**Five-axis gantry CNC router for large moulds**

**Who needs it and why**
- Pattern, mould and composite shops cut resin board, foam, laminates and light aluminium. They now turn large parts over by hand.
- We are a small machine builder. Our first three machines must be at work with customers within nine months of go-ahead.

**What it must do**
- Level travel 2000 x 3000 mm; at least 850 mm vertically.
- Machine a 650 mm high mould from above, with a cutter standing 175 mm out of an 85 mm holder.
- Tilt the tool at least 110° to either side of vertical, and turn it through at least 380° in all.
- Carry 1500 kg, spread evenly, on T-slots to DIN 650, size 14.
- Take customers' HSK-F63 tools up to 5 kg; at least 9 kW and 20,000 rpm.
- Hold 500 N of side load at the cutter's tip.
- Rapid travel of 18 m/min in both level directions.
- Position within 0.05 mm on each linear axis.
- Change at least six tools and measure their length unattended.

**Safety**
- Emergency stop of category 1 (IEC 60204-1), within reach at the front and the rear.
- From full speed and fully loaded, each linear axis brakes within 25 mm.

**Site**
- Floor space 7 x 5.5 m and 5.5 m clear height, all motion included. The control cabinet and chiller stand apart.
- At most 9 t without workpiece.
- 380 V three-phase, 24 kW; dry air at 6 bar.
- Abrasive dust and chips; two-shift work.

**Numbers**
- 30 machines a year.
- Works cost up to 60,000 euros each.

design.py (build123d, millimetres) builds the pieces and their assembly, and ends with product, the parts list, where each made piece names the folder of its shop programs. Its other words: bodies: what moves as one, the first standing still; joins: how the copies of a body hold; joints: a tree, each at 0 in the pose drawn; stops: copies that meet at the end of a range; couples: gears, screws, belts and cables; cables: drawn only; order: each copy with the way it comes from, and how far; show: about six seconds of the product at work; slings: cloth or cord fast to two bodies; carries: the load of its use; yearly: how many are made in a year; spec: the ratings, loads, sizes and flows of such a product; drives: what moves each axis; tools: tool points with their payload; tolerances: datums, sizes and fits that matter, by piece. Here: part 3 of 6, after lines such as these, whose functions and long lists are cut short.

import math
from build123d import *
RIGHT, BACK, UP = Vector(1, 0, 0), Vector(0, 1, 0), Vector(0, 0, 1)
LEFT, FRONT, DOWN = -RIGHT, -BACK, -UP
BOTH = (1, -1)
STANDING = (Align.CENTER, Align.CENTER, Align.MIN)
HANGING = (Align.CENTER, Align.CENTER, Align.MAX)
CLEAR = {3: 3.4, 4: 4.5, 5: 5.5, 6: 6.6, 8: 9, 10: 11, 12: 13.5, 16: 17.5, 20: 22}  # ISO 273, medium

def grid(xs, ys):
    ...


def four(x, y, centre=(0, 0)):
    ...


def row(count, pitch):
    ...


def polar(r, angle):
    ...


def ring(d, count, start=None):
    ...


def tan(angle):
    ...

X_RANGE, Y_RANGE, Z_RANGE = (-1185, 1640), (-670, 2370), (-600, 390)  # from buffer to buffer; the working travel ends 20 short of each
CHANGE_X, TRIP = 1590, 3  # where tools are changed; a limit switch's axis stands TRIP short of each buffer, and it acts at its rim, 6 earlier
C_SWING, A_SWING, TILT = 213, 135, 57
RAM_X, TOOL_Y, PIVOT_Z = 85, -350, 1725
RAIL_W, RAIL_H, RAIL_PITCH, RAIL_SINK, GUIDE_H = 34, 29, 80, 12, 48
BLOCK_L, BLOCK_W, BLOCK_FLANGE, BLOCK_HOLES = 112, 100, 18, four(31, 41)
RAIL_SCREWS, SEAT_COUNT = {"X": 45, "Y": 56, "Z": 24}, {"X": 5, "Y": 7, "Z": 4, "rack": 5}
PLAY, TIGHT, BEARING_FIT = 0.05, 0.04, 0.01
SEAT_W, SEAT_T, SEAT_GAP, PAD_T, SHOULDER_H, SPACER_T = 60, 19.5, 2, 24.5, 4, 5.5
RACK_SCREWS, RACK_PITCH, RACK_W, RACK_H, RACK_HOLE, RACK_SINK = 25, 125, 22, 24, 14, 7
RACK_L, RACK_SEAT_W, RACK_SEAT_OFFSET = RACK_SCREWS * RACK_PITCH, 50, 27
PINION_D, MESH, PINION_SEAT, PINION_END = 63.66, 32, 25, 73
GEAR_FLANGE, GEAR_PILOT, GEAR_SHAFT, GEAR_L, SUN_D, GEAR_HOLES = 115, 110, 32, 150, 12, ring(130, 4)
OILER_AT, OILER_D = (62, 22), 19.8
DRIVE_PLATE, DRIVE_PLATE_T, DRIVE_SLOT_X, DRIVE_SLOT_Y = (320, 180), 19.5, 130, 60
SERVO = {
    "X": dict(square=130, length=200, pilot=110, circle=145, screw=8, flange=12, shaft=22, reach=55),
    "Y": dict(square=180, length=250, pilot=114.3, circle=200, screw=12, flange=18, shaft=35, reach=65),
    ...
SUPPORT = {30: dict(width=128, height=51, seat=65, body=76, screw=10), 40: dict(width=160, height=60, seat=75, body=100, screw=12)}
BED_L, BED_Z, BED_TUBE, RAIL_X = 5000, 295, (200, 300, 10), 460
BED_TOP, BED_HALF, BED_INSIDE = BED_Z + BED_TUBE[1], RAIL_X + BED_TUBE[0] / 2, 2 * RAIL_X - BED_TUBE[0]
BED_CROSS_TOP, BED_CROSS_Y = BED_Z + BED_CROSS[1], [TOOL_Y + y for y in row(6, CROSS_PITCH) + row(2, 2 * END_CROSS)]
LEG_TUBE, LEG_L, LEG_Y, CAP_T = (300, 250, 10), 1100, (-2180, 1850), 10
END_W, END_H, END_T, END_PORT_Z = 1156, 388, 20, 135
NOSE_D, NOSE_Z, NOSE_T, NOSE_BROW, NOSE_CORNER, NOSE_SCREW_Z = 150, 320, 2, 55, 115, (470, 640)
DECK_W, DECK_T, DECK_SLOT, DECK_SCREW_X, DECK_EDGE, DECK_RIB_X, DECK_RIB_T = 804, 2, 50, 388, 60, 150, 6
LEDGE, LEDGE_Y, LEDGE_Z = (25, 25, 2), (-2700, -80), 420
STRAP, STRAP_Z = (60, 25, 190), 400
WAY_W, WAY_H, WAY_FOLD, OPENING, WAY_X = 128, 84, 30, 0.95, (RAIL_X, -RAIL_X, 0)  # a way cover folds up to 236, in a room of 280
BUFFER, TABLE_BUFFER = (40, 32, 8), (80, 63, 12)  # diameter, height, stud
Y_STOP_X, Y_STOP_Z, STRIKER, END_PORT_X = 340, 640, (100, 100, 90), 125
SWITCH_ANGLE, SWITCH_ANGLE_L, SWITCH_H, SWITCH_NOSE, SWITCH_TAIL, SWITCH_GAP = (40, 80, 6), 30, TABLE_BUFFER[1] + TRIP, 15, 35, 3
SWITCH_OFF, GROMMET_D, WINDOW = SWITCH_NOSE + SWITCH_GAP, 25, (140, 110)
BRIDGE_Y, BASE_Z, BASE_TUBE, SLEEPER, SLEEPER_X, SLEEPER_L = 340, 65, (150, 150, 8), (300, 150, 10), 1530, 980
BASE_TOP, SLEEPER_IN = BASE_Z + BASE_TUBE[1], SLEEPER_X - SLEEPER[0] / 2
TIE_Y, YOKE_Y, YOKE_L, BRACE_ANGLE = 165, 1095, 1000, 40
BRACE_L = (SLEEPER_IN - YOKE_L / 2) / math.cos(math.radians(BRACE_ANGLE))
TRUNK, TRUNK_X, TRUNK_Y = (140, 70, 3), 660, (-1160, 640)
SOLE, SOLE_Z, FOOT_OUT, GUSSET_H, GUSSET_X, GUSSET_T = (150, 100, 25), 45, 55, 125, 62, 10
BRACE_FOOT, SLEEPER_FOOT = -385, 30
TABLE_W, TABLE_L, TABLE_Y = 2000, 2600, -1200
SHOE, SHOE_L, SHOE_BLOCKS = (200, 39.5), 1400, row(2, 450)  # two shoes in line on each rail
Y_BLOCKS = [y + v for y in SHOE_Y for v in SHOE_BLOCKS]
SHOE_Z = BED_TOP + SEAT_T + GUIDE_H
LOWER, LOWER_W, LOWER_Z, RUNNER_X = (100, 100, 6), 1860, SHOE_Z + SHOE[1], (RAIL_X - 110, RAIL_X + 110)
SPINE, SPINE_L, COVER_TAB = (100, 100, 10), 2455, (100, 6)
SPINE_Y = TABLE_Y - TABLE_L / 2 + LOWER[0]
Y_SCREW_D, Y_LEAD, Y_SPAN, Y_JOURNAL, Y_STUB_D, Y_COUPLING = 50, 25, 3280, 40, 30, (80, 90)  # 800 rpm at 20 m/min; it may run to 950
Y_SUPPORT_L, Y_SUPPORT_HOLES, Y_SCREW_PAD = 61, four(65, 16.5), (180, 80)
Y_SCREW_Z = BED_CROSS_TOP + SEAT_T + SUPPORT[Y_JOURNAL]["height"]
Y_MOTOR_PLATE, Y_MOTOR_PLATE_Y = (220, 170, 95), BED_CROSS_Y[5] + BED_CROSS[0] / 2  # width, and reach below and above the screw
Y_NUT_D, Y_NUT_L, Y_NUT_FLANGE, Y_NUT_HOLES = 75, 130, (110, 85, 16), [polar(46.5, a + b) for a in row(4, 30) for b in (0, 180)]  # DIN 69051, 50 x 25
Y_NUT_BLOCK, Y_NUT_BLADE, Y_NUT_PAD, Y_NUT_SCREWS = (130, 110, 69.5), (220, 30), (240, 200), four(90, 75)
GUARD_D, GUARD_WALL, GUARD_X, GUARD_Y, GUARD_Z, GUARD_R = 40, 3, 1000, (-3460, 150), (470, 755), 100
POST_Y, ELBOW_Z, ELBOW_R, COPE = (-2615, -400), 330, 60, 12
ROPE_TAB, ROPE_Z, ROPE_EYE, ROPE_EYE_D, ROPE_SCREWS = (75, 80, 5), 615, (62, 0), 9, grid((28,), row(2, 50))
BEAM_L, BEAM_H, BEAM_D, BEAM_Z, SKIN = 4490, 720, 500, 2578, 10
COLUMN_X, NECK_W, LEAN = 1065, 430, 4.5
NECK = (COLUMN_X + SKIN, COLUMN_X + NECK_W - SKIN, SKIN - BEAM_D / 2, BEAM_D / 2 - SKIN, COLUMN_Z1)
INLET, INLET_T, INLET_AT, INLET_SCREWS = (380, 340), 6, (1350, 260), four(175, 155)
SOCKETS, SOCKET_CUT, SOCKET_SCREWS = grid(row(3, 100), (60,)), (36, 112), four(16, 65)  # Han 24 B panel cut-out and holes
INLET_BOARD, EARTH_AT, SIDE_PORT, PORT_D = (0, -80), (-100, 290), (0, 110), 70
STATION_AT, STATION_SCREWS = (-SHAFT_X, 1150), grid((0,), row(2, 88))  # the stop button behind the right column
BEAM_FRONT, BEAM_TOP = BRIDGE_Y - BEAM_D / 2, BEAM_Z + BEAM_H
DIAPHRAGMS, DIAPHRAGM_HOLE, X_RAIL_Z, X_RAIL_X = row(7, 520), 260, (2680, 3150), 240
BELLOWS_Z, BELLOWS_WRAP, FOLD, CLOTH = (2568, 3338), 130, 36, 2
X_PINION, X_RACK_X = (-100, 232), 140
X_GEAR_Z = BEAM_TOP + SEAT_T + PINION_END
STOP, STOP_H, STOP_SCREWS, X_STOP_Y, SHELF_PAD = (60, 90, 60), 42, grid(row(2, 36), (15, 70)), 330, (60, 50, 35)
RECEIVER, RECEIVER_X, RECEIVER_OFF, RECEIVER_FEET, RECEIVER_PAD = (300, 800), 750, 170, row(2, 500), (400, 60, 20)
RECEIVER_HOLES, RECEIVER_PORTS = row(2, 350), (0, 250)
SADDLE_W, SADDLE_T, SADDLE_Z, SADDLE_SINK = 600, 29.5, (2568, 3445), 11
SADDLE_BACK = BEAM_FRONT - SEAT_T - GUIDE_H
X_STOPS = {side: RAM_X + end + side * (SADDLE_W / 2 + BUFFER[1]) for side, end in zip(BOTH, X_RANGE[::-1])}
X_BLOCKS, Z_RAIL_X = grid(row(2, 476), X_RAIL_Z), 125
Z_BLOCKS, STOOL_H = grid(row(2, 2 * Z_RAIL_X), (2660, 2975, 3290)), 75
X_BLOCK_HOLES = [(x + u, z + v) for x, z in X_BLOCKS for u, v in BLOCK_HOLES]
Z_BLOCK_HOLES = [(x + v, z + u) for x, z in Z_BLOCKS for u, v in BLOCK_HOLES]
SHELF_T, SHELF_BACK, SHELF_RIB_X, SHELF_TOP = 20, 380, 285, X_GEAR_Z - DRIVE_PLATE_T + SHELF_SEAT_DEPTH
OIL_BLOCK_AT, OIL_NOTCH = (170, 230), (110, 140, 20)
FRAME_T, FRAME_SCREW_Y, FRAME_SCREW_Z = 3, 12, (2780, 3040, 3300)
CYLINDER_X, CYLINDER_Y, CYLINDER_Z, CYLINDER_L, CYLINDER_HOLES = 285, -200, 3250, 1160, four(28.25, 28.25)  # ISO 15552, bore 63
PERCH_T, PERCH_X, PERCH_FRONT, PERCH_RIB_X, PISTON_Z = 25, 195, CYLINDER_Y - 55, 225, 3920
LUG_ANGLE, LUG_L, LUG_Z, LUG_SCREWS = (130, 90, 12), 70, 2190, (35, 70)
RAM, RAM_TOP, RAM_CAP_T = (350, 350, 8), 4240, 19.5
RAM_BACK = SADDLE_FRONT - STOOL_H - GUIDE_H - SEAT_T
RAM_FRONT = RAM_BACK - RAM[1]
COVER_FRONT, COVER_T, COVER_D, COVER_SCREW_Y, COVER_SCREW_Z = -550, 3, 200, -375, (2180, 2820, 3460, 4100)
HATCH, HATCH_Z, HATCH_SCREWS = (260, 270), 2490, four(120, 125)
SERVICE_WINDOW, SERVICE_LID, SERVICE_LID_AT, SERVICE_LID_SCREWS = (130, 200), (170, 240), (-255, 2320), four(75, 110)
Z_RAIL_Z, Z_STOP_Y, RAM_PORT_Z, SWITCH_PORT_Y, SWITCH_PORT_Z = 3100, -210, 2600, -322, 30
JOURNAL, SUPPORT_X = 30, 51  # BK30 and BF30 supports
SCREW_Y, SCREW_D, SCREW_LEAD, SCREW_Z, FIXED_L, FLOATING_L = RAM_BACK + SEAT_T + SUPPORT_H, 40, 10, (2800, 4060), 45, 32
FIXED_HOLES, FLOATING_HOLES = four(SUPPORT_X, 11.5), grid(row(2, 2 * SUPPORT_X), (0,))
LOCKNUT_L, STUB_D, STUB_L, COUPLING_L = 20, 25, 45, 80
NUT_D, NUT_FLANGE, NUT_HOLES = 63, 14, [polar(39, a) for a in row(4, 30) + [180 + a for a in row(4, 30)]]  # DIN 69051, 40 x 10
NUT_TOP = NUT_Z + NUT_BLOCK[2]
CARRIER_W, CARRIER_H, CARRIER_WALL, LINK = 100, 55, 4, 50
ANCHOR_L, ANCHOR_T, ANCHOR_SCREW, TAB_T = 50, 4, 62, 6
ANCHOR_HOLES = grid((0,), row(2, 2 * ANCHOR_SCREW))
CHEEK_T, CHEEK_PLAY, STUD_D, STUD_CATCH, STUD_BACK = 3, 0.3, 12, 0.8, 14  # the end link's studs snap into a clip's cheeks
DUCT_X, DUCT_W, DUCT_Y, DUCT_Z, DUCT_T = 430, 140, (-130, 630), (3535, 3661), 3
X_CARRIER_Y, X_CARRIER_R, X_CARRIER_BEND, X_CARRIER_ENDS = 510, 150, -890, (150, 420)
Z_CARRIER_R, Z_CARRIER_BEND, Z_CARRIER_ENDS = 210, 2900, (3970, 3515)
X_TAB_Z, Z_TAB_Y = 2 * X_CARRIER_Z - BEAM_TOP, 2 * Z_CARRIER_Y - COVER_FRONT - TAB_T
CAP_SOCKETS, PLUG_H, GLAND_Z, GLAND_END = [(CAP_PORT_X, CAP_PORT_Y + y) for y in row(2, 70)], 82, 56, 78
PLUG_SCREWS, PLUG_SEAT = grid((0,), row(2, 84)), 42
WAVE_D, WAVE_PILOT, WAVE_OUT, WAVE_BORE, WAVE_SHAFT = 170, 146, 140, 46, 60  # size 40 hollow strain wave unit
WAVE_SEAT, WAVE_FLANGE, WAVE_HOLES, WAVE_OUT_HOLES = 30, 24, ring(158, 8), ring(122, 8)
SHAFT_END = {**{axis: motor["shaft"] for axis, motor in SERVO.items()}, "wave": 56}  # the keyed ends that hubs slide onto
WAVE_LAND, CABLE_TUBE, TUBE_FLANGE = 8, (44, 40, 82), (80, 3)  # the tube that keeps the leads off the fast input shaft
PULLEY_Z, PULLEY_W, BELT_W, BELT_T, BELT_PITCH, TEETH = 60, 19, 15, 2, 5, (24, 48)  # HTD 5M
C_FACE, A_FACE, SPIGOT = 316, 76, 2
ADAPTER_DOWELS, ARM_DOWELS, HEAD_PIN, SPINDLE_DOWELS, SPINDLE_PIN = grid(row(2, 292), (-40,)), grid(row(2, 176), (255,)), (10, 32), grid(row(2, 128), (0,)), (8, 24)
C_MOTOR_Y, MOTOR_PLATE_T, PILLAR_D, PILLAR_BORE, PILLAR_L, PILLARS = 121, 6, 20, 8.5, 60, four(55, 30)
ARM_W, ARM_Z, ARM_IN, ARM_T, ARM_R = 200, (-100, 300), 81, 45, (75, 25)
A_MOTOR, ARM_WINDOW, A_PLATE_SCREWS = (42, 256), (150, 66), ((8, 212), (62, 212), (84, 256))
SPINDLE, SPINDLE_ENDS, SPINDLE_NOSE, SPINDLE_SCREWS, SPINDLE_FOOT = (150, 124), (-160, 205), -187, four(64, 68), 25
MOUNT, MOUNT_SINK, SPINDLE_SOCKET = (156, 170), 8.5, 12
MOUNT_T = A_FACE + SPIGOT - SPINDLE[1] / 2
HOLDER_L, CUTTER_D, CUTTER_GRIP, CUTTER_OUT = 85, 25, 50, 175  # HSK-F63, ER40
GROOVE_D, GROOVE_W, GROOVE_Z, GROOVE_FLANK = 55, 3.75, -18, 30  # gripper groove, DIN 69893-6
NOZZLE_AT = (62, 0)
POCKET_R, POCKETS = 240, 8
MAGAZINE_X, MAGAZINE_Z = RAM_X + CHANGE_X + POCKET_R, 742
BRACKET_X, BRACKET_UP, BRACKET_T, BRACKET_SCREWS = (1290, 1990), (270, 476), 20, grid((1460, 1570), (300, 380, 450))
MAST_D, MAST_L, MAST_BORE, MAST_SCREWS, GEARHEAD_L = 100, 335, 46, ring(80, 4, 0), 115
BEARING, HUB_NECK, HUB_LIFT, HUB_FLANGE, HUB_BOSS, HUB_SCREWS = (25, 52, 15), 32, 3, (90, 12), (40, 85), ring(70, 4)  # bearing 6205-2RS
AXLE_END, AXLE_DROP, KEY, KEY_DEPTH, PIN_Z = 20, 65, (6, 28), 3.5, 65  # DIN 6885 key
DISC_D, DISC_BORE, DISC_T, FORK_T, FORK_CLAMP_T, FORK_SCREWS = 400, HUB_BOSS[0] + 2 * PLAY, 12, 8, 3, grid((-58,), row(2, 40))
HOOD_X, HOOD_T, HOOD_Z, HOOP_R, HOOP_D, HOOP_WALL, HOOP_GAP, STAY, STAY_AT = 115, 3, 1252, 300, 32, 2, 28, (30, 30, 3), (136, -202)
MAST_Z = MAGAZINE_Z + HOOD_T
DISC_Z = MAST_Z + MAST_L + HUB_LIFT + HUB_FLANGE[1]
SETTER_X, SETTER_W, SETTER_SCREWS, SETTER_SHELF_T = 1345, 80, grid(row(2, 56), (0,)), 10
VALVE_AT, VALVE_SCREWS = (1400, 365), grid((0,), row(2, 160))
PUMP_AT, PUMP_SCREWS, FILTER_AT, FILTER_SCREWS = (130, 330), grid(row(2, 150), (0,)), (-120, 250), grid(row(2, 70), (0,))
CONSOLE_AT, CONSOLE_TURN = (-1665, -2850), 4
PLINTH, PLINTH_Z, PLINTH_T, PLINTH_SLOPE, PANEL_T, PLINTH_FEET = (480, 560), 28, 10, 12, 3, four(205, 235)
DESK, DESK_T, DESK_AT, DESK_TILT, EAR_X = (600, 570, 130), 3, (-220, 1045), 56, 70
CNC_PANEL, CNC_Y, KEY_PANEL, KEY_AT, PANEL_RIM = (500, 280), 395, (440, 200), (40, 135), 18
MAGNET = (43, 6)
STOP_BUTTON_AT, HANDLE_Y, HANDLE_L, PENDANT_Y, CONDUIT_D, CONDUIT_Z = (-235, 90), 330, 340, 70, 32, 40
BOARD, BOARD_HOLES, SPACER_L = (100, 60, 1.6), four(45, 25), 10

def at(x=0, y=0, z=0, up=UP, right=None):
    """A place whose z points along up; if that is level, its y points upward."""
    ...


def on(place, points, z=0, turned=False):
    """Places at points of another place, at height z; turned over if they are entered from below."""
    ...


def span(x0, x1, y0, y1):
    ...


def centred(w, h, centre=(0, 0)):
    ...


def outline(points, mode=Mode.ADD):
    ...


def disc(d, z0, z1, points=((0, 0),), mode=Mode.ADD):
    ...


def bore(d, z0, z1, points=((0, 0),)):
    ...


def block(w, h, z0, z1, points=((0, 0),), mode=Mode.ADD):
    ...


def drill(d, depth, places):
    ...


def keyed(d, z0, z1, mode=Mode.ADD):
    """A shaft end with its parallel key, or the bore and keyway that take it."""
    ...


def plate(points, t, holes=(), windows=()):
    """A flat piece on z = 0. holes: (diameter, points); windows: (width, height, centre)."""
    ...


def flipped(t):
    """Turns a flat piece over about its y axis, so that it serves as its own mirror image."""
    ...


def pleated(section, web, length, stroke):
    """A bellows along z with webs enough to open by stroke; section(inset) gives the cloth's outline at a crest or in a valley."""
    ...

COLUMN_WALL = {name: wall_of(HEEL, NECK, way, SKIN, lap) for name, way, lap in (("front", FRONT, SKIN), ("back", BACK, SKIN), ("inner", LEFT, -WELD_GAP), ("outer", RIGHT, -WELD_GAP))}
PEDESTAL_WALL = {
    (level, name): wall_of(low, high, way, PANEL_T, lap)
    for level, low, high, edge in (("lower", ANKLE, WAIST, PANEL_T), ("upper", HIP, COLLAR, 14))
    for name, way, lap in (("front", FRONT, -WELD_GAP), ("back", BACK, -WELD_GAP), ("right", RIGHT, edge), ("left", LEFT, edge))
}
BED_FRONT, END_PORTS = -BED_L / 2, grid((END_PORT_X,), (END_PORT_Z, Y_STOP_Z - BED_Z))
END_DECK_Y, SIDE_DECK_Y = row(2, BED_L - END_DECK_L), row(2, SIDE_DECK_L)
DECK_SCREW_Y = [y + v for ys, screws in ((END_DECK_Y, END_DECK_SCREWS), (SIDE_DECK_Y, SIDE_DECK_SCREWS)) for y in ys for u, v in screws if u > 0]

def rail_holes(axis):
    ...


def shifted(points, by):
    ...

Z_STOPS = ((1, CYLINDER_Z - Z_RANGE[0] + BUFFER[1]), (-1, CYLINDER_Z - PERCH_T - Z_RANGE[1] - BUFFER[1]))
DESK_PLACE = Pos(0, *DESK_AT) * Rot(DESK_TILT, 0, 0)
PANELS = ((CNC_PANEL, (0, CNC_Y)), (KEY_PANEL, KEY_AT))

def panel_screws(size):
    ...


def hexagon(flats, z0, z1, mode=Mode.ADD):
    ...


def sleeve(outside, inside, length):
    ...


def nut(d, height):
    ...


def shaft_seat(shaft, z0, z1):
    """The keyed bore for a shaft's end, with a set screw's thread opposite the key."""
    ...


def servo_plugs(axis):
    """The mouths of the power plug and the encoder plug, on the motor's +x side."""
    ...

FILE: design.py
def make_servo(axis):
    """z = 0 is the flange's face; the encoder, and the brake if it has one, are at the far end."""
    motor = SERVO[axis]
    s, length, holes = motor["square"], motor["length"], ring(motor["circle"], 4)
    with BuildPart() as piece:
        with BuildSketch():
            RectangleRounded(s, s, s / 12)
        extrude(amount=-0.8 * length)
        relief = s / 2 - holes[0][0] + motor["screw"]
        block(2 * relief, 2 * relief, -length, -motor["flange"], four(s / 2, s / 2), Mode.SUBTRACT)
        disc(0.85 * s, -length, -0.8 * length)
        fillet(piece.edges().sort_by(Axis.Z)[0], s / 8)
        disc(motor["pilot"], 0, 3)
        for x, y, z in servo_plugs(axis):
            with Locations(at(x, y, z, RIGHT)):
                Cylinder(s / 8, s / 4, align=HANGING)
        bore(CLEAR[motor["screw"]], -motor["flange"], 0, holes)
        bore(motor["shaft"] + 2 * PLAY, -0.85 * length - 1, 3)
        bore(s / 2 + 1, -0.6 * length - PLAY, -20 + PLAY)
    return piece.part


def make_rotor(axis):
    motor = SERVO[axis]
    with BuildPart() as piece:
        disc(motor["shaft"], -0.85 * motor["length"], 10)
        disc(motor["square"] / 2, -0.6 * motor["length"], -20)
        keyed(motor["shaft"], 10, motor["reach"])
    return piece.part


STUB_Z, Y_STUB_Z = (length + LOCKNUT_L + 5 for length in (FIXED_L, Y_SUPPORT_L))


def make_ball_screw():
    """z = 0 is the shoulder under the fixed bearing."""
    low = SCREW_Z[0] - SCREW_Z[1]
    with BuildPart() as piece:
        disc(SCREW_D, low, 0)
        disc(JOURNAL, low - FLOATING_L, STUB_Z)
        keyed(STUB_D, STUB_Z, STUB_Z + STUB_L)
    return piece.part


def make_ball_nut():
    with BuildPart() as piece:
        disc(93, 0, NUT_FLANGE)
        block(93, 70, 0, NUT_FLANGE, mode=Mode.INTERSECT)
        disc(NUT_D, -79, 0)
        bore(SCREW_D + 2 * PLAY, -79, NUT_FLANGE)
        bore(CLEAR[8], 0, NUT_FLANGE, NUT_HOLES)
    return piece.part


def make_y_ball_screw():
    """z = 0 is the shoulder at the motor's end."""
    with BuildPart() as piece:
        disc(Y_SCREW_D, -Y_SPAN, 0)
        disc(Y_JOURNAL, -Y_SPAN - Y_STUB_Z, Y_STUB_Z)
        keyed(Y_STUB_D, Y_STUB_Z, Y_STUB_Z + STUB_L)
    return piece.part


def make_y_ball_nut():
    d, flats, t = Y_NUT_FLANGE
    with BuildPart() as piece:
        disc(d, 0, t)
        block(d, flats, 0, t, mode=Mode.INTERSECT)
        disc(Y_NUT_D, t - Y_NUT_L, 0)
        bore(Y_SCREW_D + 2 * PLAY, t - Y_NUT_L, t)
        bore(CLEAR[10], 0, t, Y_NUT_HOLES)
    return piece.part


def support(length, holes, journal=JOURNAL):
    """A pillow unit about the screw's axis; its sole is toward -y."""
    size = SUPPORT[journal]
    top = size["seat"] - size["height"]
    with BuildPart() as piece:
        with BuildSketch():
            outline(span(*row(2, size["width"]), -size["height"], top))
            Rectangle(size["body"], size["body"])
        extrude(amount=length)
        bore(journal + 12 + 2 * PLAY, 0, length)
        bore(journal + 24 + 2 * PLAY, 8 - PLAY, length - 8 + PLAY)
        drill(CLEAR[size["screw"]], size["seat"], [at(x, top, length / 2 + z, BACK) for x, z in holes])
    return piece.part


def support_ring(length, journal=JOURNAL):
    with BuildPart() as piece:
        disc(journal + 12, 0, length)
        disc(journal + 24, 8, length - 8)
        bore(journal - BEARING_FIT, 0, length)
    return piece.part


def make_y_support():
    return support(Y_SUPPORT_L, Y_SUPPORT_HOLES, Y_JOURNAL)


def make_y_support_ring():
    return support_ring(Y_SUPPORT_L, Y_JOURNAL)


def make_fixed_support():
    return support(FIXED_L, FIXED_HOLES)


def make_fixed_ring():
    return support_ring(FIXED_L)


def make_floating_support():
    return support(FLOATING_L, FLOATING_HOLES)


def make_floating_ring():
    return support_ring(FLOATING_L)


def make_locknut(journal):
    with BuildPart() as piece:
        disc(journal + 7, 0, 2)
        hexagon({30: 41, 40: 55}[journal], 2, LOCKNUT_L)
        bore(journal, 0, LOCKNUT_L)
    return piece.part


def make_coupling():
    with BuildPart() as piece:
        disc(56, 0, COUPLING_L)
        keyed(STUB_D - TIGHT, 0, STUB_L, Mode.SUBTRACT)
        shaft_seat("Z", STUB_L + 8, COUPLING_L)
    return piece.part


def make_y_coupling():
    d, length = Y_COUPLING
    with BuildPart() as piece:
        disc(d, 0, length)
        keyed(Y_STUB_D - TIGHT, 0, STUB_L, Mode.SUBTRACT)
        shaft_seat("Y", STUB_L + 2, length)
    return piece.part


def make_cylinder():
    with BuildPart() as piece:
        disc(70, 0, CYLINDER_L)
        block(75, 75, 0, 40)
        block(75, 75, CYLINDER_L - 40, CYLINDER_L)
        disc(45, -18, 0)
        bore(63, 40, CYLINDER_L - 40)
        bore(20 + 2 * PLAY, -18, 40)
        bore(8, 0, 20, CYLINDER_HOLES)
    return piece.part


def make_piston_rod():
    """z = 0 is the shoulder of its floating rod end."""
    piston = PISTON_Z - LUG_Z
    with BuildPart() as piece:
        disc(16, -34, 0)
        hexagon(24, 0, 12)
        disc(20, 12, piston)
        disc(42, 55, 120)
        disc(63 - 2 * PLAY, piston, piston + 30)
    return piece.part


def make_receiver():
    """Lies along x on two feet at z = 0, with its ports toward +y."""
    d, length = RECEIVER
    with BuildPart() as piece:
        block(50, RECEIVER_PAD[0] - 10, 0, 6, grid(RECEIVER_FEET, (0,)))
        block(6, 0.7 * d, 6, RECEIVER_OFF, grid(RECEIVER_FEET, (0,)))
        with Locations(*[at(x, d / 2 + 15, RECEIVER_OFF, BACK) for x in RECEIVER_PORTS]):
            Cylinder(18, 25, align=HANGING)
        for wall, mode in ((0, Mode.ADD), (3, Mode.SUBTRACT)):
            with BuildSketch(Plane.XY.offset(RECEIVER_OFF)):
                RectangleRounded(length - 2 * wall, d - 2 * wall, d / 3 - wall)
                split(bisect_by=Plane.XZ)
            revolve(axis=Axis((0, 0, RECEIVER_OFF), (1, 0, 0)), mode=mode)
        drill(20, 25, [at(RECEIVER_PORTS[0], d / 2 + 15, RECEIVER_OFF, BACK)])
        drill(12, 25, [at(RECEIVER_PORTS[1], d / 2 + 15, RECEIVER_OFF, BACK)])
        bore(CLEAR[10], 0, 6, grid(RECEIVER_FEET, RECEIVER_HOLES))
    return piece.part


def make_balance_valve():
    with BuildPart() as piece:
        disc(20, -12, 0)
        hexagon(27, 0, 12)
        block(130, 50, 12, 57)
        disc(40, 57, 95)
        disc(20, 57, 90, grid(row(2, 96), (0,)))
    return piece.part


def buffer(d, height, stud):
    with BuildPart() as piece:
        disc(d, 0, height)
        fillet(piece.edges().sort_by(Axis.Z)[-1], d / 8)
        disc(stud, -2 * stud, 0)
    return piece.part


def make_buffer():
    return buffer(*BUFFER)


def make_table_buffer():
    return buffer(*TABLE_BUFFER)


def make_limit_switch():
    """Its thread sets the gap, and the nut locks it."""
    with BuildPart() as piece:
        disc(12, -SWITCH_TAIL, SWITCH_NOSE)
        hexagon(17, 0, 4)
    return piece.part


def beam_bellows(side):
    h = BELLOWS_Z[1] - BELLOWS_Z[0]

    def section(i):
        return [(i, 0), (i + CLOTH, 0), (i + CLOTH, h - i - CLOTH), (BELLOWS_WRAP, h - i - CLOTH), (BELLOWS_WRAP, h - i), (i, h - i)]

    return pleated(section, FOLD, (BEAM_L - SADDLE_W) / 2 - FRAME_T - side * RAM_X, abs(X_RANGE[side < 0]))


def make_right_bellows():
    return beam_bellows(1)


def make_left_bellows():
    return beam_bellows(-1)


def way_cover(end):
    def section(i):
        x, z = WAY_W / 2 - i, WAY_H - i
        return [(x, 0), (x, z), (-x, z), (-x, 0), (CLOTH - x, 0), (CLOTH - x, z - CLOTH), (x - CLOTH, z - CLOTH), (x - CLOTH, 0)]

    return pleated(section, WAY_FOLD, (BED_L - SHOE_L) / 2 + end * (TOOL_Y - TABLE_Y), abs(Y_RANGE[end < 0]))


def make_front_way_cover():
    return way_cover(-1)


def make_rear_way_cover():
    return way_cover(1)


def carrier(r, first, second):
    """An energy chain bent about z; its runs, first at y = -r and second at y = r, lie along +x."""
    half = CARRIER_H / 2
    links = [Location((x, k * r)) for k, run in ((-1, first), (1, second)) for x in range(LINK // 2, int(run) - 10, LINK)]
    turns = round(math.pi * r / LINK)
    links += [Rot(0, 0, 180 * (k + 0.5) / turns) * Pos(0, r) for k in range(turns)]
    with BuildPart() as piece:
        with BuildSketch(*[Plane.XY.offset(z) for z in (-CARRIER_W / 2, CARRIER_W / 2 - CARRIER_WALL)]):
            Circle(r + half)
            Circle(r - half, mode=Mode.SUBTRACT)
            split(bisect_by=Plane.YZ, keep=Keep.BOTTOM)
            outline(span(0, first, -r - half, half - r))
            outline(span(0, second, r - half, r + half))
            with Locations(*links):
                Circle(9, mode=Mode.SUBTRACT)
        extrude(amount=CARRIER_WALL)
        with Locations(*[link * Pos(0, k * (half - 3)) for link in links for k in BOTH]):
            Box(22, CARRIER_WALL, CARRIER_W - 2 * CARRIER_WALL)
        with Locations(*[at(second - STUD_BACK, r, k * CARRIER_W / 2, UP * k) for k in BOTH]):
            Cylinder(STUD_D / 2, CHEEK_PLAY + STUD_CATCH, align=STANDING)
        studs = piece.edges().group_by(Axis.Z)
        chamfer(studs[0] + studs[-1], 0.3)
    return piece.part


def make_x_carrier():
    return carrier(X_CARRIER_R, *(x - X_CARRIER_BEND for x in X_CARRIER_ENDS))


def make_z_carrier():
    return carrier(Z_CARRIER_R, *(z - Z_CARRIER_BEND for z in Z_CARRIER_ENDS))


def make_anchor():
    with BuildPart() as piece:
        block(ANCHOR_L, 2 * ANCHOR_SCREW + 16, 0, ANCHOR_T)
        cheeks = row(2, CARRIER_W + 2 * CHEEK_PLAY + CHEEK_T)
        block(ANCHOR_L, CHEEK_T, ANCHOR_T, ANCHOR_T + CARRIER_H, grid((0,), cheeks))
        drill(STUD_D + 2 * PLAY, CHEEK_T, [at(ANCHOR_L / 2 - STUD_BACK, y + CHEEK_T / 2, ANCHOR_T + CARRIER_H / 2, BACK) for y in cheeks])
        bore(CLEAR[6], 0, ANCHOR_T, ANCHOR_HOLES)
    return piece.part


def make_wave_case():
    """Circular spline and the outer ring of the crossed-roller bearing; z = 0 is the output's face."""
    top = WAVE_SEAT + WAVE_FLANGE
    with BuildPart() as piece:
        disc(WAVE_PILOT, 18, WAVE_SEAT)
        disc(WAVE_D, WAVE_SEAT, top)
        disc(100, top, top + 4)
        bore(120 + 2 * PLAY, 18, 40 + PLAY)
        bore(132 + 2 * PLAY, 24 - PLAY, 34 + PLAY)
        bore(WAVE_SHAFT + 2 * PLAY, 40, top + 4)
        bore(96 + 2 * PLAY, 42 - PLAY, 50 + PLAY)
        bore(CLEAR[6], WAVE_SEAT, top, WAVE_HOLES)
    return piece.part


def make_wave_output():
    with BuildPart() as piece:
        disc(WAVE_OUT, 0, 17)
        disc(120, 17, 40)
        disc(132, 24, 34)
        bore(WAVE_BORE, 0, WAVE_LAND)
        bore(WAVE_SHAFT + 2 * PLAY, WAVE_LAND, 40)
        bore(8, 0, 16, WAVE_OUT_HOLES)
    return piece.part


def make_wave_generator():
    with BuildPart() as piece:
        disc(WAVE_SHAFT, 9, PULLEY_Z)
        disc(96, 42, 50)
        keyed(SHAFT_END["wave"], PULLEY_Z, PULLEY_Z + PULLEY_W)
        bore(WAVE_BORE, 9, PULLEY_Z + PULLEY_W)
    return piece.part


def pitch_radius(teeth):
    return teeth * BELT_PITCH / (2 * math.pi)


def pulley(teeth, shaft):
    r = pitch_radius(teeth)
    with BuildPart() as piece:
        with BuildSketch():
            Circle(r)
            with PolarLocations(r - 0.6, teeth):
                Circle(1.6, mode=Mode.SUBTRACT)
        extrude(amount=PULLEY_W)
        disc(2 * r + 6, 0, 1.5)
        disc(2 * r + 6, PULLEY_W - 1.5, PULLEY_W)
        shaft_seat(shaft, 0, PULLEY_W)
    return piece.part


def make_motor_pulley(axis):
    return pulley(TEETH[0], axis)


def make_wave_pulley():
    return pulley(TEETH[1], "wave")


def make_belt(axis):
    """The belt's back, with the large pulley at the origin and the small one along x."""
    centres = {"C": C_MOTOR_Y, "A": math.hypot(*A_MOTOR)}[axis]
    small, large = map(pitch_radius, TEETH)
    leave = math.degrees(math.acos((large - small) / centres))
    with BuildPart() as piece:
        with BuildSketch():
            for grow, mode in ((BELT_T, Mode.ADD), (0, Mode.SUBTRACT)):
                (a, b), (c, d) = polar(large + grow, leave), polar(small + grow, leave)
                with BuildLine():
                    ThreePointArc((a, b), (-large - grow, 0), (a, -b))
                    Line((a, -b), (centres + c, -d))
                    ThreePointArc((centres + c, -d), (centres + small + grow, 0), (centres + c, d))
                    Line((centres + c, d), (a, b))
                make_face(mode=mode)
        extrude(amount=BELT_W)
    return piece.part


def make_spindle():
    """About the A axis; the keyed socket for its leads and hoses is in the side that is bolted down."""
    nose, tail = SPINDLE_ENDS
    with BuildPart() as piece:
        block(*SPINDLE, nose, tail)
        chamfer(piece.edges().filter_by(Axis.Y).group_by(Axis.Z)[-1], 15)
        chamfer(piece.faces().sort_by(Axis.Y)[-1].edges(), 10)
        disc(100, SPINDLE_NOSE + 4, nose)
        bore(63 + 2 * PLAY, SPINDLE_NOSE, 121)
        bore(73, -90 - PLAY, 70 + PLAY)
        drill(WAVE_BORE, SPINDLE_SOCKET, [at(0, -SPINDLE[1] / 2, 0, FRONT)])
        block(6, SPINDLE_SOCKET, -2.5, 2.5, [(WAVE_BORE / 2, (SPINDLE_SOCKET - SPINDLE[1]) / 2)], Mode.SUBTRACT)
        drill(SPINDLE_PIN[0], SPINDLE_PIN[1] / 2 + 2, [at(x, -SPINDLE[1] / 2, z, FRONT) for x, z in SPINDLE_DOWELS])
        screws = [at(x, SPINDLE[1] / 2, z, BACK) for x, z in SPINDLE_SCREWS]
        drill(CLEAR[8], SPINDLE[1], screws)
        drill(16, SPINDLE[1] - SPINDLE_FOOT, screws)
        bore(10, nose, nose + 12, [NOZZLE_AT])
    return piece.part


def make_spindle_plug():
    """The slack in the arm lets the spindle come 100 off its mount, where a hand reaches this plug."""
    with BuildPart() as piece:
        disc(WAVE_BORE - 1, -SPINDLE_SOCKET, MOUNT_T - SPIGOT - TUBE_FLANGE[1] - 1)
        block(5, 4, -SPINDLE_SOCKET, -1, [(WAVE_BORE / 2, 0)])
    return piece.part


def make_spindle_shaft():
    with BuildPart() as piece:
        disc(63, SPINDLE_NOSE, 120)
        disc(72, -90, 70)
        with Locations((0, 0, SPINDLE_NOSE)):
            Cone(19, 17.7, 26, align=STANDING, mode=Mode.SUBTRACT)  # HSK-F63 (DIN 69893-6), taper 1:10
    return piece.part


def make_holder():
    """z = 0 is the HSK face."""
    with BuildPart() as piece:
        Cone(19, 17.75, 25, align=STANDING)
        disc(63, -26, 0)
        with BuildSketch(Plane.XZ):
            flank = [(GROOVE_D / 2, GROOVE_W / 2), (GROOVE_D / 2 + 5, GROOVE_W / 2 + 5 * tan(GROOVE_FLANK))]
            outline([(r, GROOVE_Z + k * z) for k in BOTH for r, z in flank[::k]])
        revolve(axis=Axis.Z, mode=Mode.SUBTRACT)
        disc(48, 28 - HOLDER_L, -26)
        disc(63, -HOLDER_L, 28 - HOLDER_L)
        chamfer(piece.edges().sort_by(Axis.Z)[0], 6)
        bore(28, 5, 25)
        bore(CUTTER_D, -HOLDER_L, CUTTER_GRIP - HOLDER_L)
    return piece.part


def cutter(out):
    with BuildPart() as piece:
        disc(CUTTER_D, -out, CUTTER_GRIP)
        bore(11, -out, 70 - out, ring(CUTTER_D - 2, 3))
    return piece.part


def make_cutter():
    return cutter(CUTTER_OUT)


def make_spare_cutter():
    return cutter(100)


def make_nozzle():
    with BuildPart() as piece:
        disc(10, 0, 10)
        hexagon(14, -8, 0)
        for k in range(6):
            with Locations(Pos(0, 0, -6) * Rot(0, 10, 0) * Pos(0, 0, -15 * k)):
                Cone(4, 8, 16, align=HANGING)
    return piece.part


def make_gear_motor():
    with BuildPart() as piece:
        disc(MAST_D, -GEARHEAD_L, 0)
        disc(MAST_D + 18, -GEARHEAD_L, 18 - GEARHEAD_L)
        block(62, 62, -GEARHEAD_L - 120, -GEARHEAD_L)
        bore(CLEAR[8], -GEARHEAD_L, 0, MAST_SCREWS)
        bore(36 + 2 * PLAY, -61, 0)
        bore(50 + 2 * PLAY, -30 - PLAY, -15 + PLAY)
    return piece.part


def make_gear_motor_output():
    with BuildPart() as piece:
        disc(36, -60, -1)
        disc(50, -30, -15)
        keyed(AXLE_END, -45, 0, Mode.SUBTRACT)
    return piece.part


def make_axle_key():
    with BuildPart() as piece:
        with BuildSketch():
            SlotOverall(KEY[1], KEY[0], rotation=90)
        extrude(amount=KEY[0])
    return piece.part


def make_outer_ring():
    return sleeve(BEARING[1], 33.7, BEARING[2])


def make_inner_ring():
    return sleeve(33.6, BEARING[0], BEARING[2])


def make_tool_setter():
    with BuildPart() as piece:
        block(70, 44, 0, 8)
        disc(40, 8, 62)
        disc(24, 62, 76)
        bore(CLEAR[5], 0, 8, SETTER_SCREWS)
    return piece.part


def make_valve_island():
    with BuildPart() as piece:
        block(60, 180, 0, 10)
        block(56, 22, 10, 55, grid((0,), row(5, 28)))
        bore(CLEAR[5], 0, 10, VALVE_SCREWS)
    return piece.part


def make_oil_pump():
    with BuildPart() as piece:
        block(170, 130, 3, 125, [(0, -145)])
        fillet(piece.edges().filter_by(Axis.Y), 15)
        block(180, 100, 0, 4, [(0, -35)])
        block(180, 12, 3, 130, [(0, -76)])
        block(110, 70, 3, 100, [(0, -36)])
        with Locations(at(70, -70, 95, BACK)):
            Cylinder(14, 18, align=STANDING)
        bore(CLEAR[6], 0, 4, PUMP_SCREWS)
    return piece.part


def make_air_unit():
    with BuildPart() as piece:
        block(90, 30, 0, 4)
        block(50, 50, 4, 65)
        with Locations(at(0, -25, 38, BACK)):
            Cylinder(20, 190)
        disc(40, 65, 80)
        bore(CLEAR[6], 0, 4, FILTER_SCREWS)
    return piece.part


def make_socket():
    with BuildPart() as piece:
        block(43, 140, 0, 4)
        block(43, SOCKET_CUT[1] + 4, 4, 28)
        block(SOCKET_CUT[0] - 4, SOCKET_CUT[1] - 4, -20, 0)
        block(*SOCKET_CUT, 12, 28, mode=Mode.SUBTRACT)
        bore(CLEAR[4], 0, 4, SOCKET_SCREWS)
    return piece.part


def make_cap_plug():
    """A hood with two locking screws on its socket, with a side entry toward +y."""
    with BuildPart() as piece:
        block(43, SOCKET_CUT[1] + 4, 28, PLUG_H)
        fillet(piece.faces().sort_by(Axis.Z)[-1].edges(), 8)
        block(SOCKET_CUT[0] - 1, SOCKET_CUT[1] - 1, 13, 28)
        with Locations(at(0, GLAND_END, GLAND_Z, BACK)):
            Cylinder(17, 25, align=HANGING)
        bore(CLEAR[5], 0, PLUG_H, PLUG_SCREWS)
        bore(10, PLUG_SEAT, PLUG_H, PLUG_SCREWS)
    return piece.part


def make_cap_socket():
    with BuildPart() as piece:
        add(make_socket())
        bore(5, -2, 12, PLUG_SCREWS)
    return piece.part


def make_stop_station():
    with BuildPart() as piece:
        block(72, 104, 0, 4)
        block(72, 72, 4, 56)
        bore(CLEAR[5], 0, 4, STATION_SCREWS)
    return piece.part


def make_station_button():
    with BuildPart() as piece:
        disc(28, 56, 70)
        disc(40, 70, 84)
        fillet(piece.edges().sort_by(Axis.Z)[-1], 6)
    return piece.part


def make_spacer():
    with BuildPart() as piece:
        hexagon(5.5, 0, SPACER_L)
        disc(3, -6, 0)
        bore(3, 3, SPACER_L)
    return piece.part


def make_rope_switch():
    with BuildPart() as piece:
        block(36, 66, 0, 6, [(ROPE_SCREWS[0][0], 0)])
        block(36, 36, 6, 40, [(ROPE_SCREWS[0][0], 0)])
        disc(12, 40, 55, [(ROPE_SCREWS[0][0], 0)])
        bore(CLEAR[5], 0, 6, ROPE_SCREWS)
    return piece.part

def make_tube_plug():
    with BuildPart() as piece:
        disc(GUARD_D, 0, 5)
        disc(GUARD_D - 2 * GUARD_WALL + 1, -20, 0)  # over its ribs
    return piece.part


def make_console_foot():
    with BuildPart() as piece:
        disc(50, -PLINTH_Z, 0)
        disc(10, 0, PLINTH_T)
    return piece.part


def panel_case(size, depth):
    block(*size, 0, 6)
    block(size[0] - 2 * PANEL_RIM - 2, size[1] - 2 * PANEL_RIM - 2, -depth, 0)
    bore(CLEAR[5], 0, 6, panel_screws(size))


SCREEN, SCREEN_AT = (280, 205), (-80, 15)


def make_control_panel():
    with BuildPart() as piece:
        panel_case(CNC_PANEL, 70)
        block(SCREEN[0] + 3, SCREEN[1] + 3, 3, 6, [SCREEN_AT], Mode.SUBTRACT)
        block(18, 18, 6, 9, shifted(grid(row(6, 24), row(9, 25)), (155, 5)))
        block(26, 14, 6, 9, shifted(grid(row(8, 34), (0,)), (SCREEN_AT[0], -108)))
    return piece.part


def make_screen():
    return plate(centred(*SCREEN, SCREEN_AT), 2)


def make_machine_panel():
    with BuildPart() as piece:
        panel_case(KEY_PANEL, 45)
        for centre in grid((-135, 10), (-45, 45)):
            block(20, 18, 6, 9, shifted(grid(row(5, 25), row(3, 23)), centre))
        disc(36, 6, 26, grid((115, 175), (45,)))
        disc(28, 6, 18, grid((115, 175), (-15, -60)))
    return piece.part


def make_stop_button():
    with BuildPart() as piece:
        disc(22, -45, 0)
        disc(32, 0, 18)
        disc(56, 18, 34)
        fillet(piece.edges().sort_by(Axis.Z)[-1], 8)
    return piece.part


def make_button_nut():
    return nut(22, 6)


def make_handle():
    with BuildPart() as piece:
        block(24, HANDLE_L - 30, 0, 60)
        fillet(piece.edges().filter_by(Axis.X).group_by(Axis.Z)[-1], 25)
        block(24, HANDLE_L - 74, 0, 38, mode=Mode.SUBTRACT)
        block(24, 32, 0, 6, grid((0,), row(2, HANDLE_L)))
        bore(CLEAR[5], 0, 6, grid((0,), row(2, HANDLE_L)))
    return piece.part


def make_pendant():
    with BuildPart() as piece:
        with BuildSketch():
            RectangleRounded(75, 140, 14)
        extrude(amount=40)
        disc(58, 40, 60, [(0, -28)])
        disc(18, 40, 54, grid(row(2, 36), (40,)))
        bore(MAGNET[0], 0, MAGNET[1])
    return piece.part


def make_pendant_magnet():
    return sleeve(MAGNET[0], 0, MAGNET[1])


# ================ Where each copy stands ================

HALF_TURN = (Location(), Rot(0, 0, 180))
BRIDGE = at(0, BRIDGE_Y)
BED_ENDS = [at(0, TOOL_Y) * turn for turn in HALF_TURN]
TABLE_ENDS = [at(0, TABLE_Y) * turn for turn in HALF_TURN]
COLUMNS = [BRIDGE * turn for turn in HALF_TURN]
NOSES = [end * at(0, BED_FRONT, right=FRONT) for end in BED_ENDS]
BRACE = Pos(YOKE_L / 2, -YOKE_Y, BASE_Z) * Rot(0, 0, BRACE_ANGLE) * Pos(BRACE_L / 2, 0)
FEET = [
    *[at(k * (LEG_L / 2 + CAP_T), y, right=BACK * k) for y in LEG_Y for k in BOTH],
    *[side * at(SLEEPER_X + SLEEPER_FOOT, k * (SLEEPER_L / 2 + CAP_T), right=LEFT * k) for side in COLUMNS for k in BOTH],
    *[side * Pos(k * YOKE_L / 2, -YOKE_Y) * Rot(0, 0, k * BRACE_ANGLE) * Pos(k * (BRACE_L / 2 + BRACE_FOOT), -BASE_TUBE[0] / 2) for side in COLUMNS for k in BOTH],
]
TRUNK_MOUTH = at(TRUNK_X, TRUNK_Y[0], BASE_TOP + TRUNK[1] / 2, FRONT)
GUARDS = [at(k * GUARD_X, GUARD_Y[0], GUARD_Z[0], RIGHT) for k in BOTH]
GUARD_FLANGES = [at(k * BED_HALF, y, ELBOW_Z, RIGHT * k) for k in BOTH for y in POST_Y]
ROPE_TABS = [guard * Pos(GUARD_D / 2, ROPE_Z - GUARD_Z[0], -ROPE_TAB[2] / 2) for guard in GUARDS]
RAILS = {
    "Y": [at(k * RAIL_X, TOOL_Y, BED_TOP + SEAT_T, right=BACK) for k in BOTH],
    "X": [at(X_RAIL_X, BEAM_FRONT - SEAT_T, z, FRONT) for z in X_RAIL_Z],
    "Z": [at(RAM_X + k * Z_RAIL_X, RAM_BACK + SEAT_T, Z_RAIL_Z, BACK, UP) for k in BOTH],
}
RACK, GEAR = at(X_RACK_X, X_PINION[1] - MESH, BEAM_TOP + SEAT_T), at(RAM_X + X_PINION[0], X_PINION[1], X_GEAR_Z, DOWN)
DRIVE_WASHERS = on(GEAR, four(DRIVE_SLOT_X, DRIVE_SLOT_Y), turned=True)
Y_SCREW, Y_NUT = at(0, TOOL_Y + Y_SPAN / 2, Y_SCREW_Z, BACK, RIGHT), at(0, TABLE_Y + Y_NUT_BLOCK[2] / 2, Y_SCREW_Z, BACK)
Y_SUPPORTS = [end * at(0, Y_SPAN / 2, Y_SCREW_Z, BACK) for end in BED_ENDS]
Y_SCREW_PADS = [end * at(0, (Y_SPAN + Y_SUPPORT_L) / 2, BED_CROSS_TOP) for end in BED_ENDS]
NUT_SEAT = at(0, TABLE_Y, SHOE_Z, right=BACK)
GREASE_BLOCK, OIL_BLOCK = at(0, SPINE_Y + SPINE_L + CAP_T, LOWER_Z + SPINE[1] / 2, BACK), at(RAM_X, 0, SHELF_TOP) * at(*OIL_BLOCK_AT)
RECEIVER_PLACE = at(RECEIVER_X, BRIDGE_Y + BEAM_D / 2 + RECEIVER_PAD[2], BEAM_Z + BEAM_H / 2, BACK)
RECEIVER_BOSSES = [at(RECEIVER_X - x, RECEIVER_PLACE.position.Y + RECEIVER_OFF, RECEIVER_PLACE.position.Z + RECEIVER[0] / 2 + 15) for x in RECEIVER_PORTS]
KNEE_X = {-1: COLUMN_X, 1: NECK[1] + SKIN / math.cos(math.radians(LEAN))}
BEAM_MID = BEAM_Z + BEAM_H / 2
SADDLE = at(RAM_X, SADDLE_BACK, 0, FRONT)
STOPS = [at(x, X_STOP_Y, BEAM_TOP, right=FRONT * k) for k, x in X_STOPS.items()] + [at(RAM_X - RAM[0] / 2, Z_STOP_Y, z, LEFT, FRONT * k) for k, z in Z_STOPS]
SWITCH_BRACKETS = [
    *[end * at(Y_STOP_X - STRIKER[0] / 2 - SWITCH_OFF, BED_FRONT, Y_STOP_Z, BACK, DOWN) for end in BED_ENDS],
    *[at(x - k * (BUFFER[1] + TRIP), SHELF_BACK + SWITCH_OFF, BEAM_TOP) for k, x in X_STOPS.items()],
    *[at(RAM_X - RAM[0] / 2, PERCH_FRONT - SWITCH_OFF, z - k * (BUFFER[1] + TRIP), LEFT, DOWN) for k, z in Z_STOPS],
]
CYLINDERS = [at(RAM_X + k * CYLINDER_X, CYLINDER_Y, CYLINDER_Z) for k in BOTH]
LUGS = [at(RAM_X + k * RAM[0] / 2, CYLINDER_Y, LUG_Z, DOWN, BACK * k) for k in BOTH]
DUCT_MID = RAM_X + DUCT_X
ANCHORS = [
    at(X_CARRIER_ENDS[0] - ANCHOR_L / 2, X_CARRIER_Y, BEAM_TOP),
    at(X_CARRIER_ENDS[1] - ANCHOR_L / 2, X_CARRIER_Y, X_TAB_Z, DOWN),
    at(DUCT_MID, Z_TAB_Y, Z_CARRIER_ENDS[1] - ANCHOR_L / 2, FRONT, UP),
    at(DUCT_MID, COVER_FRONT + TAB_T, Z_CARRIER_ENDS[0] - ANCHOR_L / 2, BACK, UP),
]
BALL_SCREW, BALL_NUT = at(RAM_X, SCREW_Y, SCREW_Z[1], right=FRONT), at(RAM_X, SCREW_Y, NUT_TOP)
FIXED, FLOATING = at(RAM_X, SCREW_Y, SCREW_Z[1]), at(RAM_X, SCREW_Y, SCREW_Z[0] - FLOATING_L)
UPPER_PAD, LOWER_PAD = at(RAM_X, RAM_BACK, SCREW_Z[1] + FIXED_L / 2, BACK), at(RAM_X, RAM_BACK, SCREW_Z[0] - FLOATING_L / 2, BACK)
HATCH_PLACE = at(RAM_X, COVER_FRONT, HATCH_Z, FRONT)
SERVICE_LID_PLACE, DUCT_LID_PLACE = at(RAM_X - RAM[0] / 2, *SERVICE_LID_AT, LEFT), at(DUCT_MID, sum(DUCT_Y) / 2, DUCT_Z[1])
CAP_PLUGS = [at(RAM_X + x, SCREW_Y + y, RAM_TOP, right=FRONT) for x, y in CAP_SOCKETS]
HEAD = at(RAM_X, TOOL_Y, PIVOT_Z)
ARM, TILTED = HEAD * at(0, -ARM_IN, 0, FRONT), HEAD * Rot(0, TILT, 0)
SPINDLE_MOUNT = TILTED * at(0, -SPINDLE[1] / 2, 0, FRONT)
WAVES = {"C": HEAD * at(z=C_FACE), "A": HEAD * at(0, -A_FACE, 0, FRONT)}
WAVE_OUTPUTS = [WAVES["C"], TILTED * at(0, -A_FACE, 0, FRONT)]
C_PLATE, A_PLATE = WAVES["C"] * at(0, C_MOTOR_Y, WAVE_SEAT + PILLAR_L), ARM * at(*A_MOTOR, ARM_T)
MOTORS = {
    "Y": at(0, Y_MOTOR_PLATE_Y + SEAT_T, Y_SCREW_Z, FRONT),
    "X": GEAR * at(z=-GEAR_L),
    "Z": at(RAM_X, SCREW_Y, RAM_TOP, DOWN, FRONT),
    "C": C_PLATE * at(z=MOTOR_PLATE_T, up=DOWN, right=LEFT),
    "A": A_PLATE * at(right=LEFT),
}
MAGAZINE = at(MAGAZINE_X, TOOL_Y)
HOOD, GEAR_MOTOR = MAGAZINE * at(HOOD_X), MAGAZINE * at(z=MAGAZINE_Z - BRACKET_T)
MAST_BEARINGS = [MAGAZINE * at(z=MAST_Z + z) for z in (0, MAST_L - BEARING[2])]
FORKS = [MAGAZINE * Rot(0, 0, 360 * k / POCKETS) * at(POCKET_R, 0, DISC_Z + DISC_T) for k in range(POCKETS)]
HOLDERS = [TILTED * at(z=SPINDLE_NOSE)] + [FORKS[k] * at(z=FORK_T / 2 - GROOVE_Z) for k in (5, 7)]
BRACKET, SERVICE_SIDE = (BRIDGE * COLUMN_WALL[name][0] * at(z=SKIN) for name in ("front", "outer"))
SETTER, VALVES = at(SETTER_X, TOOL_Y, MAGAZINE_Z), BRACKET * at(*VALVE_AT, BRACKET_T)
PUMP, AIR_UNIT = SERVICE_SIDE * at(*PUMP_AT), SERVICE_SIDE * at(*FILTER_AT)
INLET_PLACE = BRIDGE * COLUMN_WALL["back"][0] * at(-INLET_AT[0], INLET_AT[1], SKIN)
STATION = BRIDGE * COLUMN_WALL["back"][0] * at(*STATION_AT, SKIN)
BOARDS = [INLET_PLACE * at(*INLET_BOARD, 0, DOWN), at(RAM_X, RAM_FRONT, HATCH_Z, FRONT)]
CONSOLE = at(*CONSOLE_AT) * Rot(0, 0, CONSOLE_TURN)
DESK_FACE = CONSOLE * DESK_PLACE
PENDANT = DESK_FACE * at(DESK[0] / 2, PENDANT_Y, -DESK[2] / 2, RIGHT, DOWN)
PANEL_HOLES = [point for size, centre in PANELS for point in shifted(panel_screws(size), centre)]
HANDLES = [DESK_FACE * at(k * DESK[0] / 2, HANDLE_Y, -DESK[2] / 2, RIGHT * k, UP) for k in BOTH]


def pedestal_sides(level):
    return [CONSOLE * PEDESTAL_WALL[level, "right"][0], CONSOLE * PEDESTAL_WALL[level, "left"][0] * flipped(PANEL_T)]


def on_each(places, points, z=0, turned=False):
    return [spot for place in places for spot in on(place, points, z, turned)]


def seats(place, length, count):
    return on(place, grid(row(count, length / count), (0,)), -SEAT_T)


PLACES = {
    # Bed and cross base
    "Right bed side": [at(RAIL_X, TOOL_Y, BED_Z, right=BACK)],
    "Left bed side": [at(-RAIL_X, TOOL_Y, BED_Z, right=BACK)],
    "Bed cross": [at(0, y, BED_Z) for y in BED_CROSS_Y],
    "Bed end": [end * at(0, BED_FRONT, BED_Z, FRONT) for end in BED_ENDS],
    "Leg": [at(0, y, BED_Z - LEG_TUBE[1]) for y in LEG_Y],
    "Leg cap": [at(k * LEG_L / 2, y, BED_Z - LEG_TUBE[1] / 2, RIGHT * k) for y in LEG_Y for k in BOTH],
    "Sleeper": [side * at(SLEEPER_X, 0, BASE_Z, right=BACK) for side in COLUMNS],
    "Sleeper cap": [side * at(SLEEPER_X, k * SLEEPER_L / 2, BASE_Z + SLEEPER[1] / 2, BACK * k) for side in COLUMNS for k in BOTH],
    "Base tie": [side * at(0, -TIE_Y, BASE_Z) for side in COLUMNS],
    "Base yoke": [side * at(0, -YOKE_Y, BASE_Z) for side in COLUMNS],
    "Base brace": [side * turn * BRACE for side in COLUMNS for turn in (Location(), flipped(BASE_Z + BASE_TOP))],
    "Riser": [side * at(RAIL_X, 0, BASE_TOP, right=BACK) for side in COLUMNS],
    "Base pad": [side * at(z=BASE_TOP) for side in COLUMNS],
    "Trunking": [at(TRUNK_X, sum(TRUNK_Y) / 2, BASE_TOP, right=BACK)],
    "Trunking cap": [TRUNK_MOUTH],
    "Bed ledge": [at(k * (BED_HALF + LEDGE[0] / 2), sum(LEDGE_Y) / 2, LEDGE_Z, right=BACK) for k in BOTH],
    "Bed strap": [at(k * BED_HALF, LEDGE_Y[1] + STRAP[0] / 2, STRAP_Z + STRAP[2] / 2, RIGHT * k, UP) for k in BOTH],
    "Foot sole": [foot * at(z=SOLE_Z) for foot in FEET],
    "Foot gusset": [foot * at(k * GUSSET_X + GUSSET_T / 2, 0, SOLE_Z + SOLE[2], LEFT) for foot in FEET for k in BOTH],
    "Levelling foot": on_each(FEET, [(0, -FOOT_OUT)]),
    "Foot nut": on_each(FEET, [(0, -FOOT_OUT)], SOLE_Z + SOLE[2]),
    "Deck rib": [at(0, y, BED_CROSS_TOP) * turn * at(0, DECK_RIB_T / 2, 0, FRONT) for y in BED_CROSS_Y[:6] for turn in HALF_TURN],
    "End deck": [at(0, TOOL_Y + y, BED_TOP) for y in END_DECK_Y],
    "Side deck": [at(0, TOOL_Y + y, BED_TOP) * turn for y in SIDE_DECK_Y for turn in HALF_TURN],
    "Deck screw": on(at(0, TOOL_Y), grid(row(2, 2 * DECK_SCREW_X), DECK_SCREW_Y), BED_TOP + DECK_T),
    "Nose cover": NOSES,
    "Nose cheek": [nose * at(0, y, 0, FRONT) for nose in NOSES for y in (-END_W / 2, END_W / 2 + NOSE_T)],
    "Nose corner": [nose * at((NOSE_D + END_T) / 2, k * (END_W - NOSE_CORNER) / 2, NOSE_Z + 3 * NOSE_T + NOSE_CORNER / 2, Vector(0, k, -1), RIGHT) for nose in NOSES for k in BOTH],
    "Nose screw": [nose * at(END_T / 2, k * (END_W / 2 + NOSE_T), z, BACK * k) for nose in NOSES for k in BOTH for z in NOSE_SCREW_Z],
    "Front way cover": [BED_ENDS[0] * at(x, BED_FRONT, BED_TOP + DECK_T, BACK) for x in WAY_X],
    "Rear way cover": [BED_ENDS[1] * at(-x, BED_FRONT, BED_TOP + DECK_T, BACK) for x in WAY_X],
    # Guides and drives of the linear axes
    **{f"{axis} rail seat": [seat for rail in rails for seat in seats(rail, RAIL_SCREWS[axis] * RAIL_PITCH, SEAT_COUNT[axis])] for axis, rails in RAILS.items()},
    **{f"{axis} rail": rails for axis, rails in RAILS.items()},
    **{f"{axis} rail screw": on_each(rails, rail_holes(axis), RAIL_H - RAIL_SINK) for axis, rails in RAILS.items()},
    "Y block": on_each(RAILS["Y"], [(TABLE_Y - TOOL_Y + y, 0) for y in Y_BLOCKS]),
    "X block": on(SADDLE, X_BLOCKS, -GUIDE_H),
    "Z block": [at(RAM_X + x, RAM_BACK + SEAT_T, z, BACK, UP) for x, z in Z_BLOCKS],
    "Y block screw": on_each(RAILS["Y"], [(TABLE_Y - TOOL_Y + y + u, v) for y in Y_BLOCKS for u, v in BLOCK_HOLES], GUIDE_H + SHOE[1]),
    "X block screw": on(SADDLE, X_BLOCK_HOLES, SADDLE_T - SADDLE_SINK),
    "Z block screw": on(SADDLE, Z_BLOCK_HOLES, turned=True),
    "Rack seat": seats(RACK, RACK_L, SEAT_COUNT["rack"]),
    "Rack": [RACK],
    "Rack screw": on(RACK, grid(row(RACK_SCREWS, RACK_PITCH), (-RACK_HOLE,)), RACK_H - RACK_SINK),
    "Pinion": [GEAR],
    "Drive plate": [GEAR],
    "Rack oiler": [GEAR * at(*OILER_AT)],
    "Washer": DRIVE_WASHERS,
    "Drive plate screw": [washer * at(z=2.5) for washer in DRIVE_WASHERS],
    **{f"X reducer {part}": [GEAR] for part in ("case", "output", "input")},
    "Reducer screw": on(GEAR, GEAR_HOLES, DRIVE_PLATE_T),
    "Y screw pad": Y_SCREW_PADS,
    "Y motor plate": [at(0, Y_MOTOR_PLATE_Y, Y_SCREW_Z, BACK)],
    "Y support": Y_SUPPORTS,
    "Y support ring": Y_SUPPORTS,
    "Y support screw": on_each(Y_SCREW_PADS, Y_SUPPORT_HOLES, SEAT_T + SUPPORT[Y_JOURNAL]["seat"]),
    "Y locknut": [place * at(z=Y_SUPPORT_L) for place in Y_SUPPORTS],
    "Y ball screw": [Y_SCREW],
    "Y coupling": [Y_SCREW * at(z=Y_STUB_Z)],
    "Y ball nut": [Y_NUT],
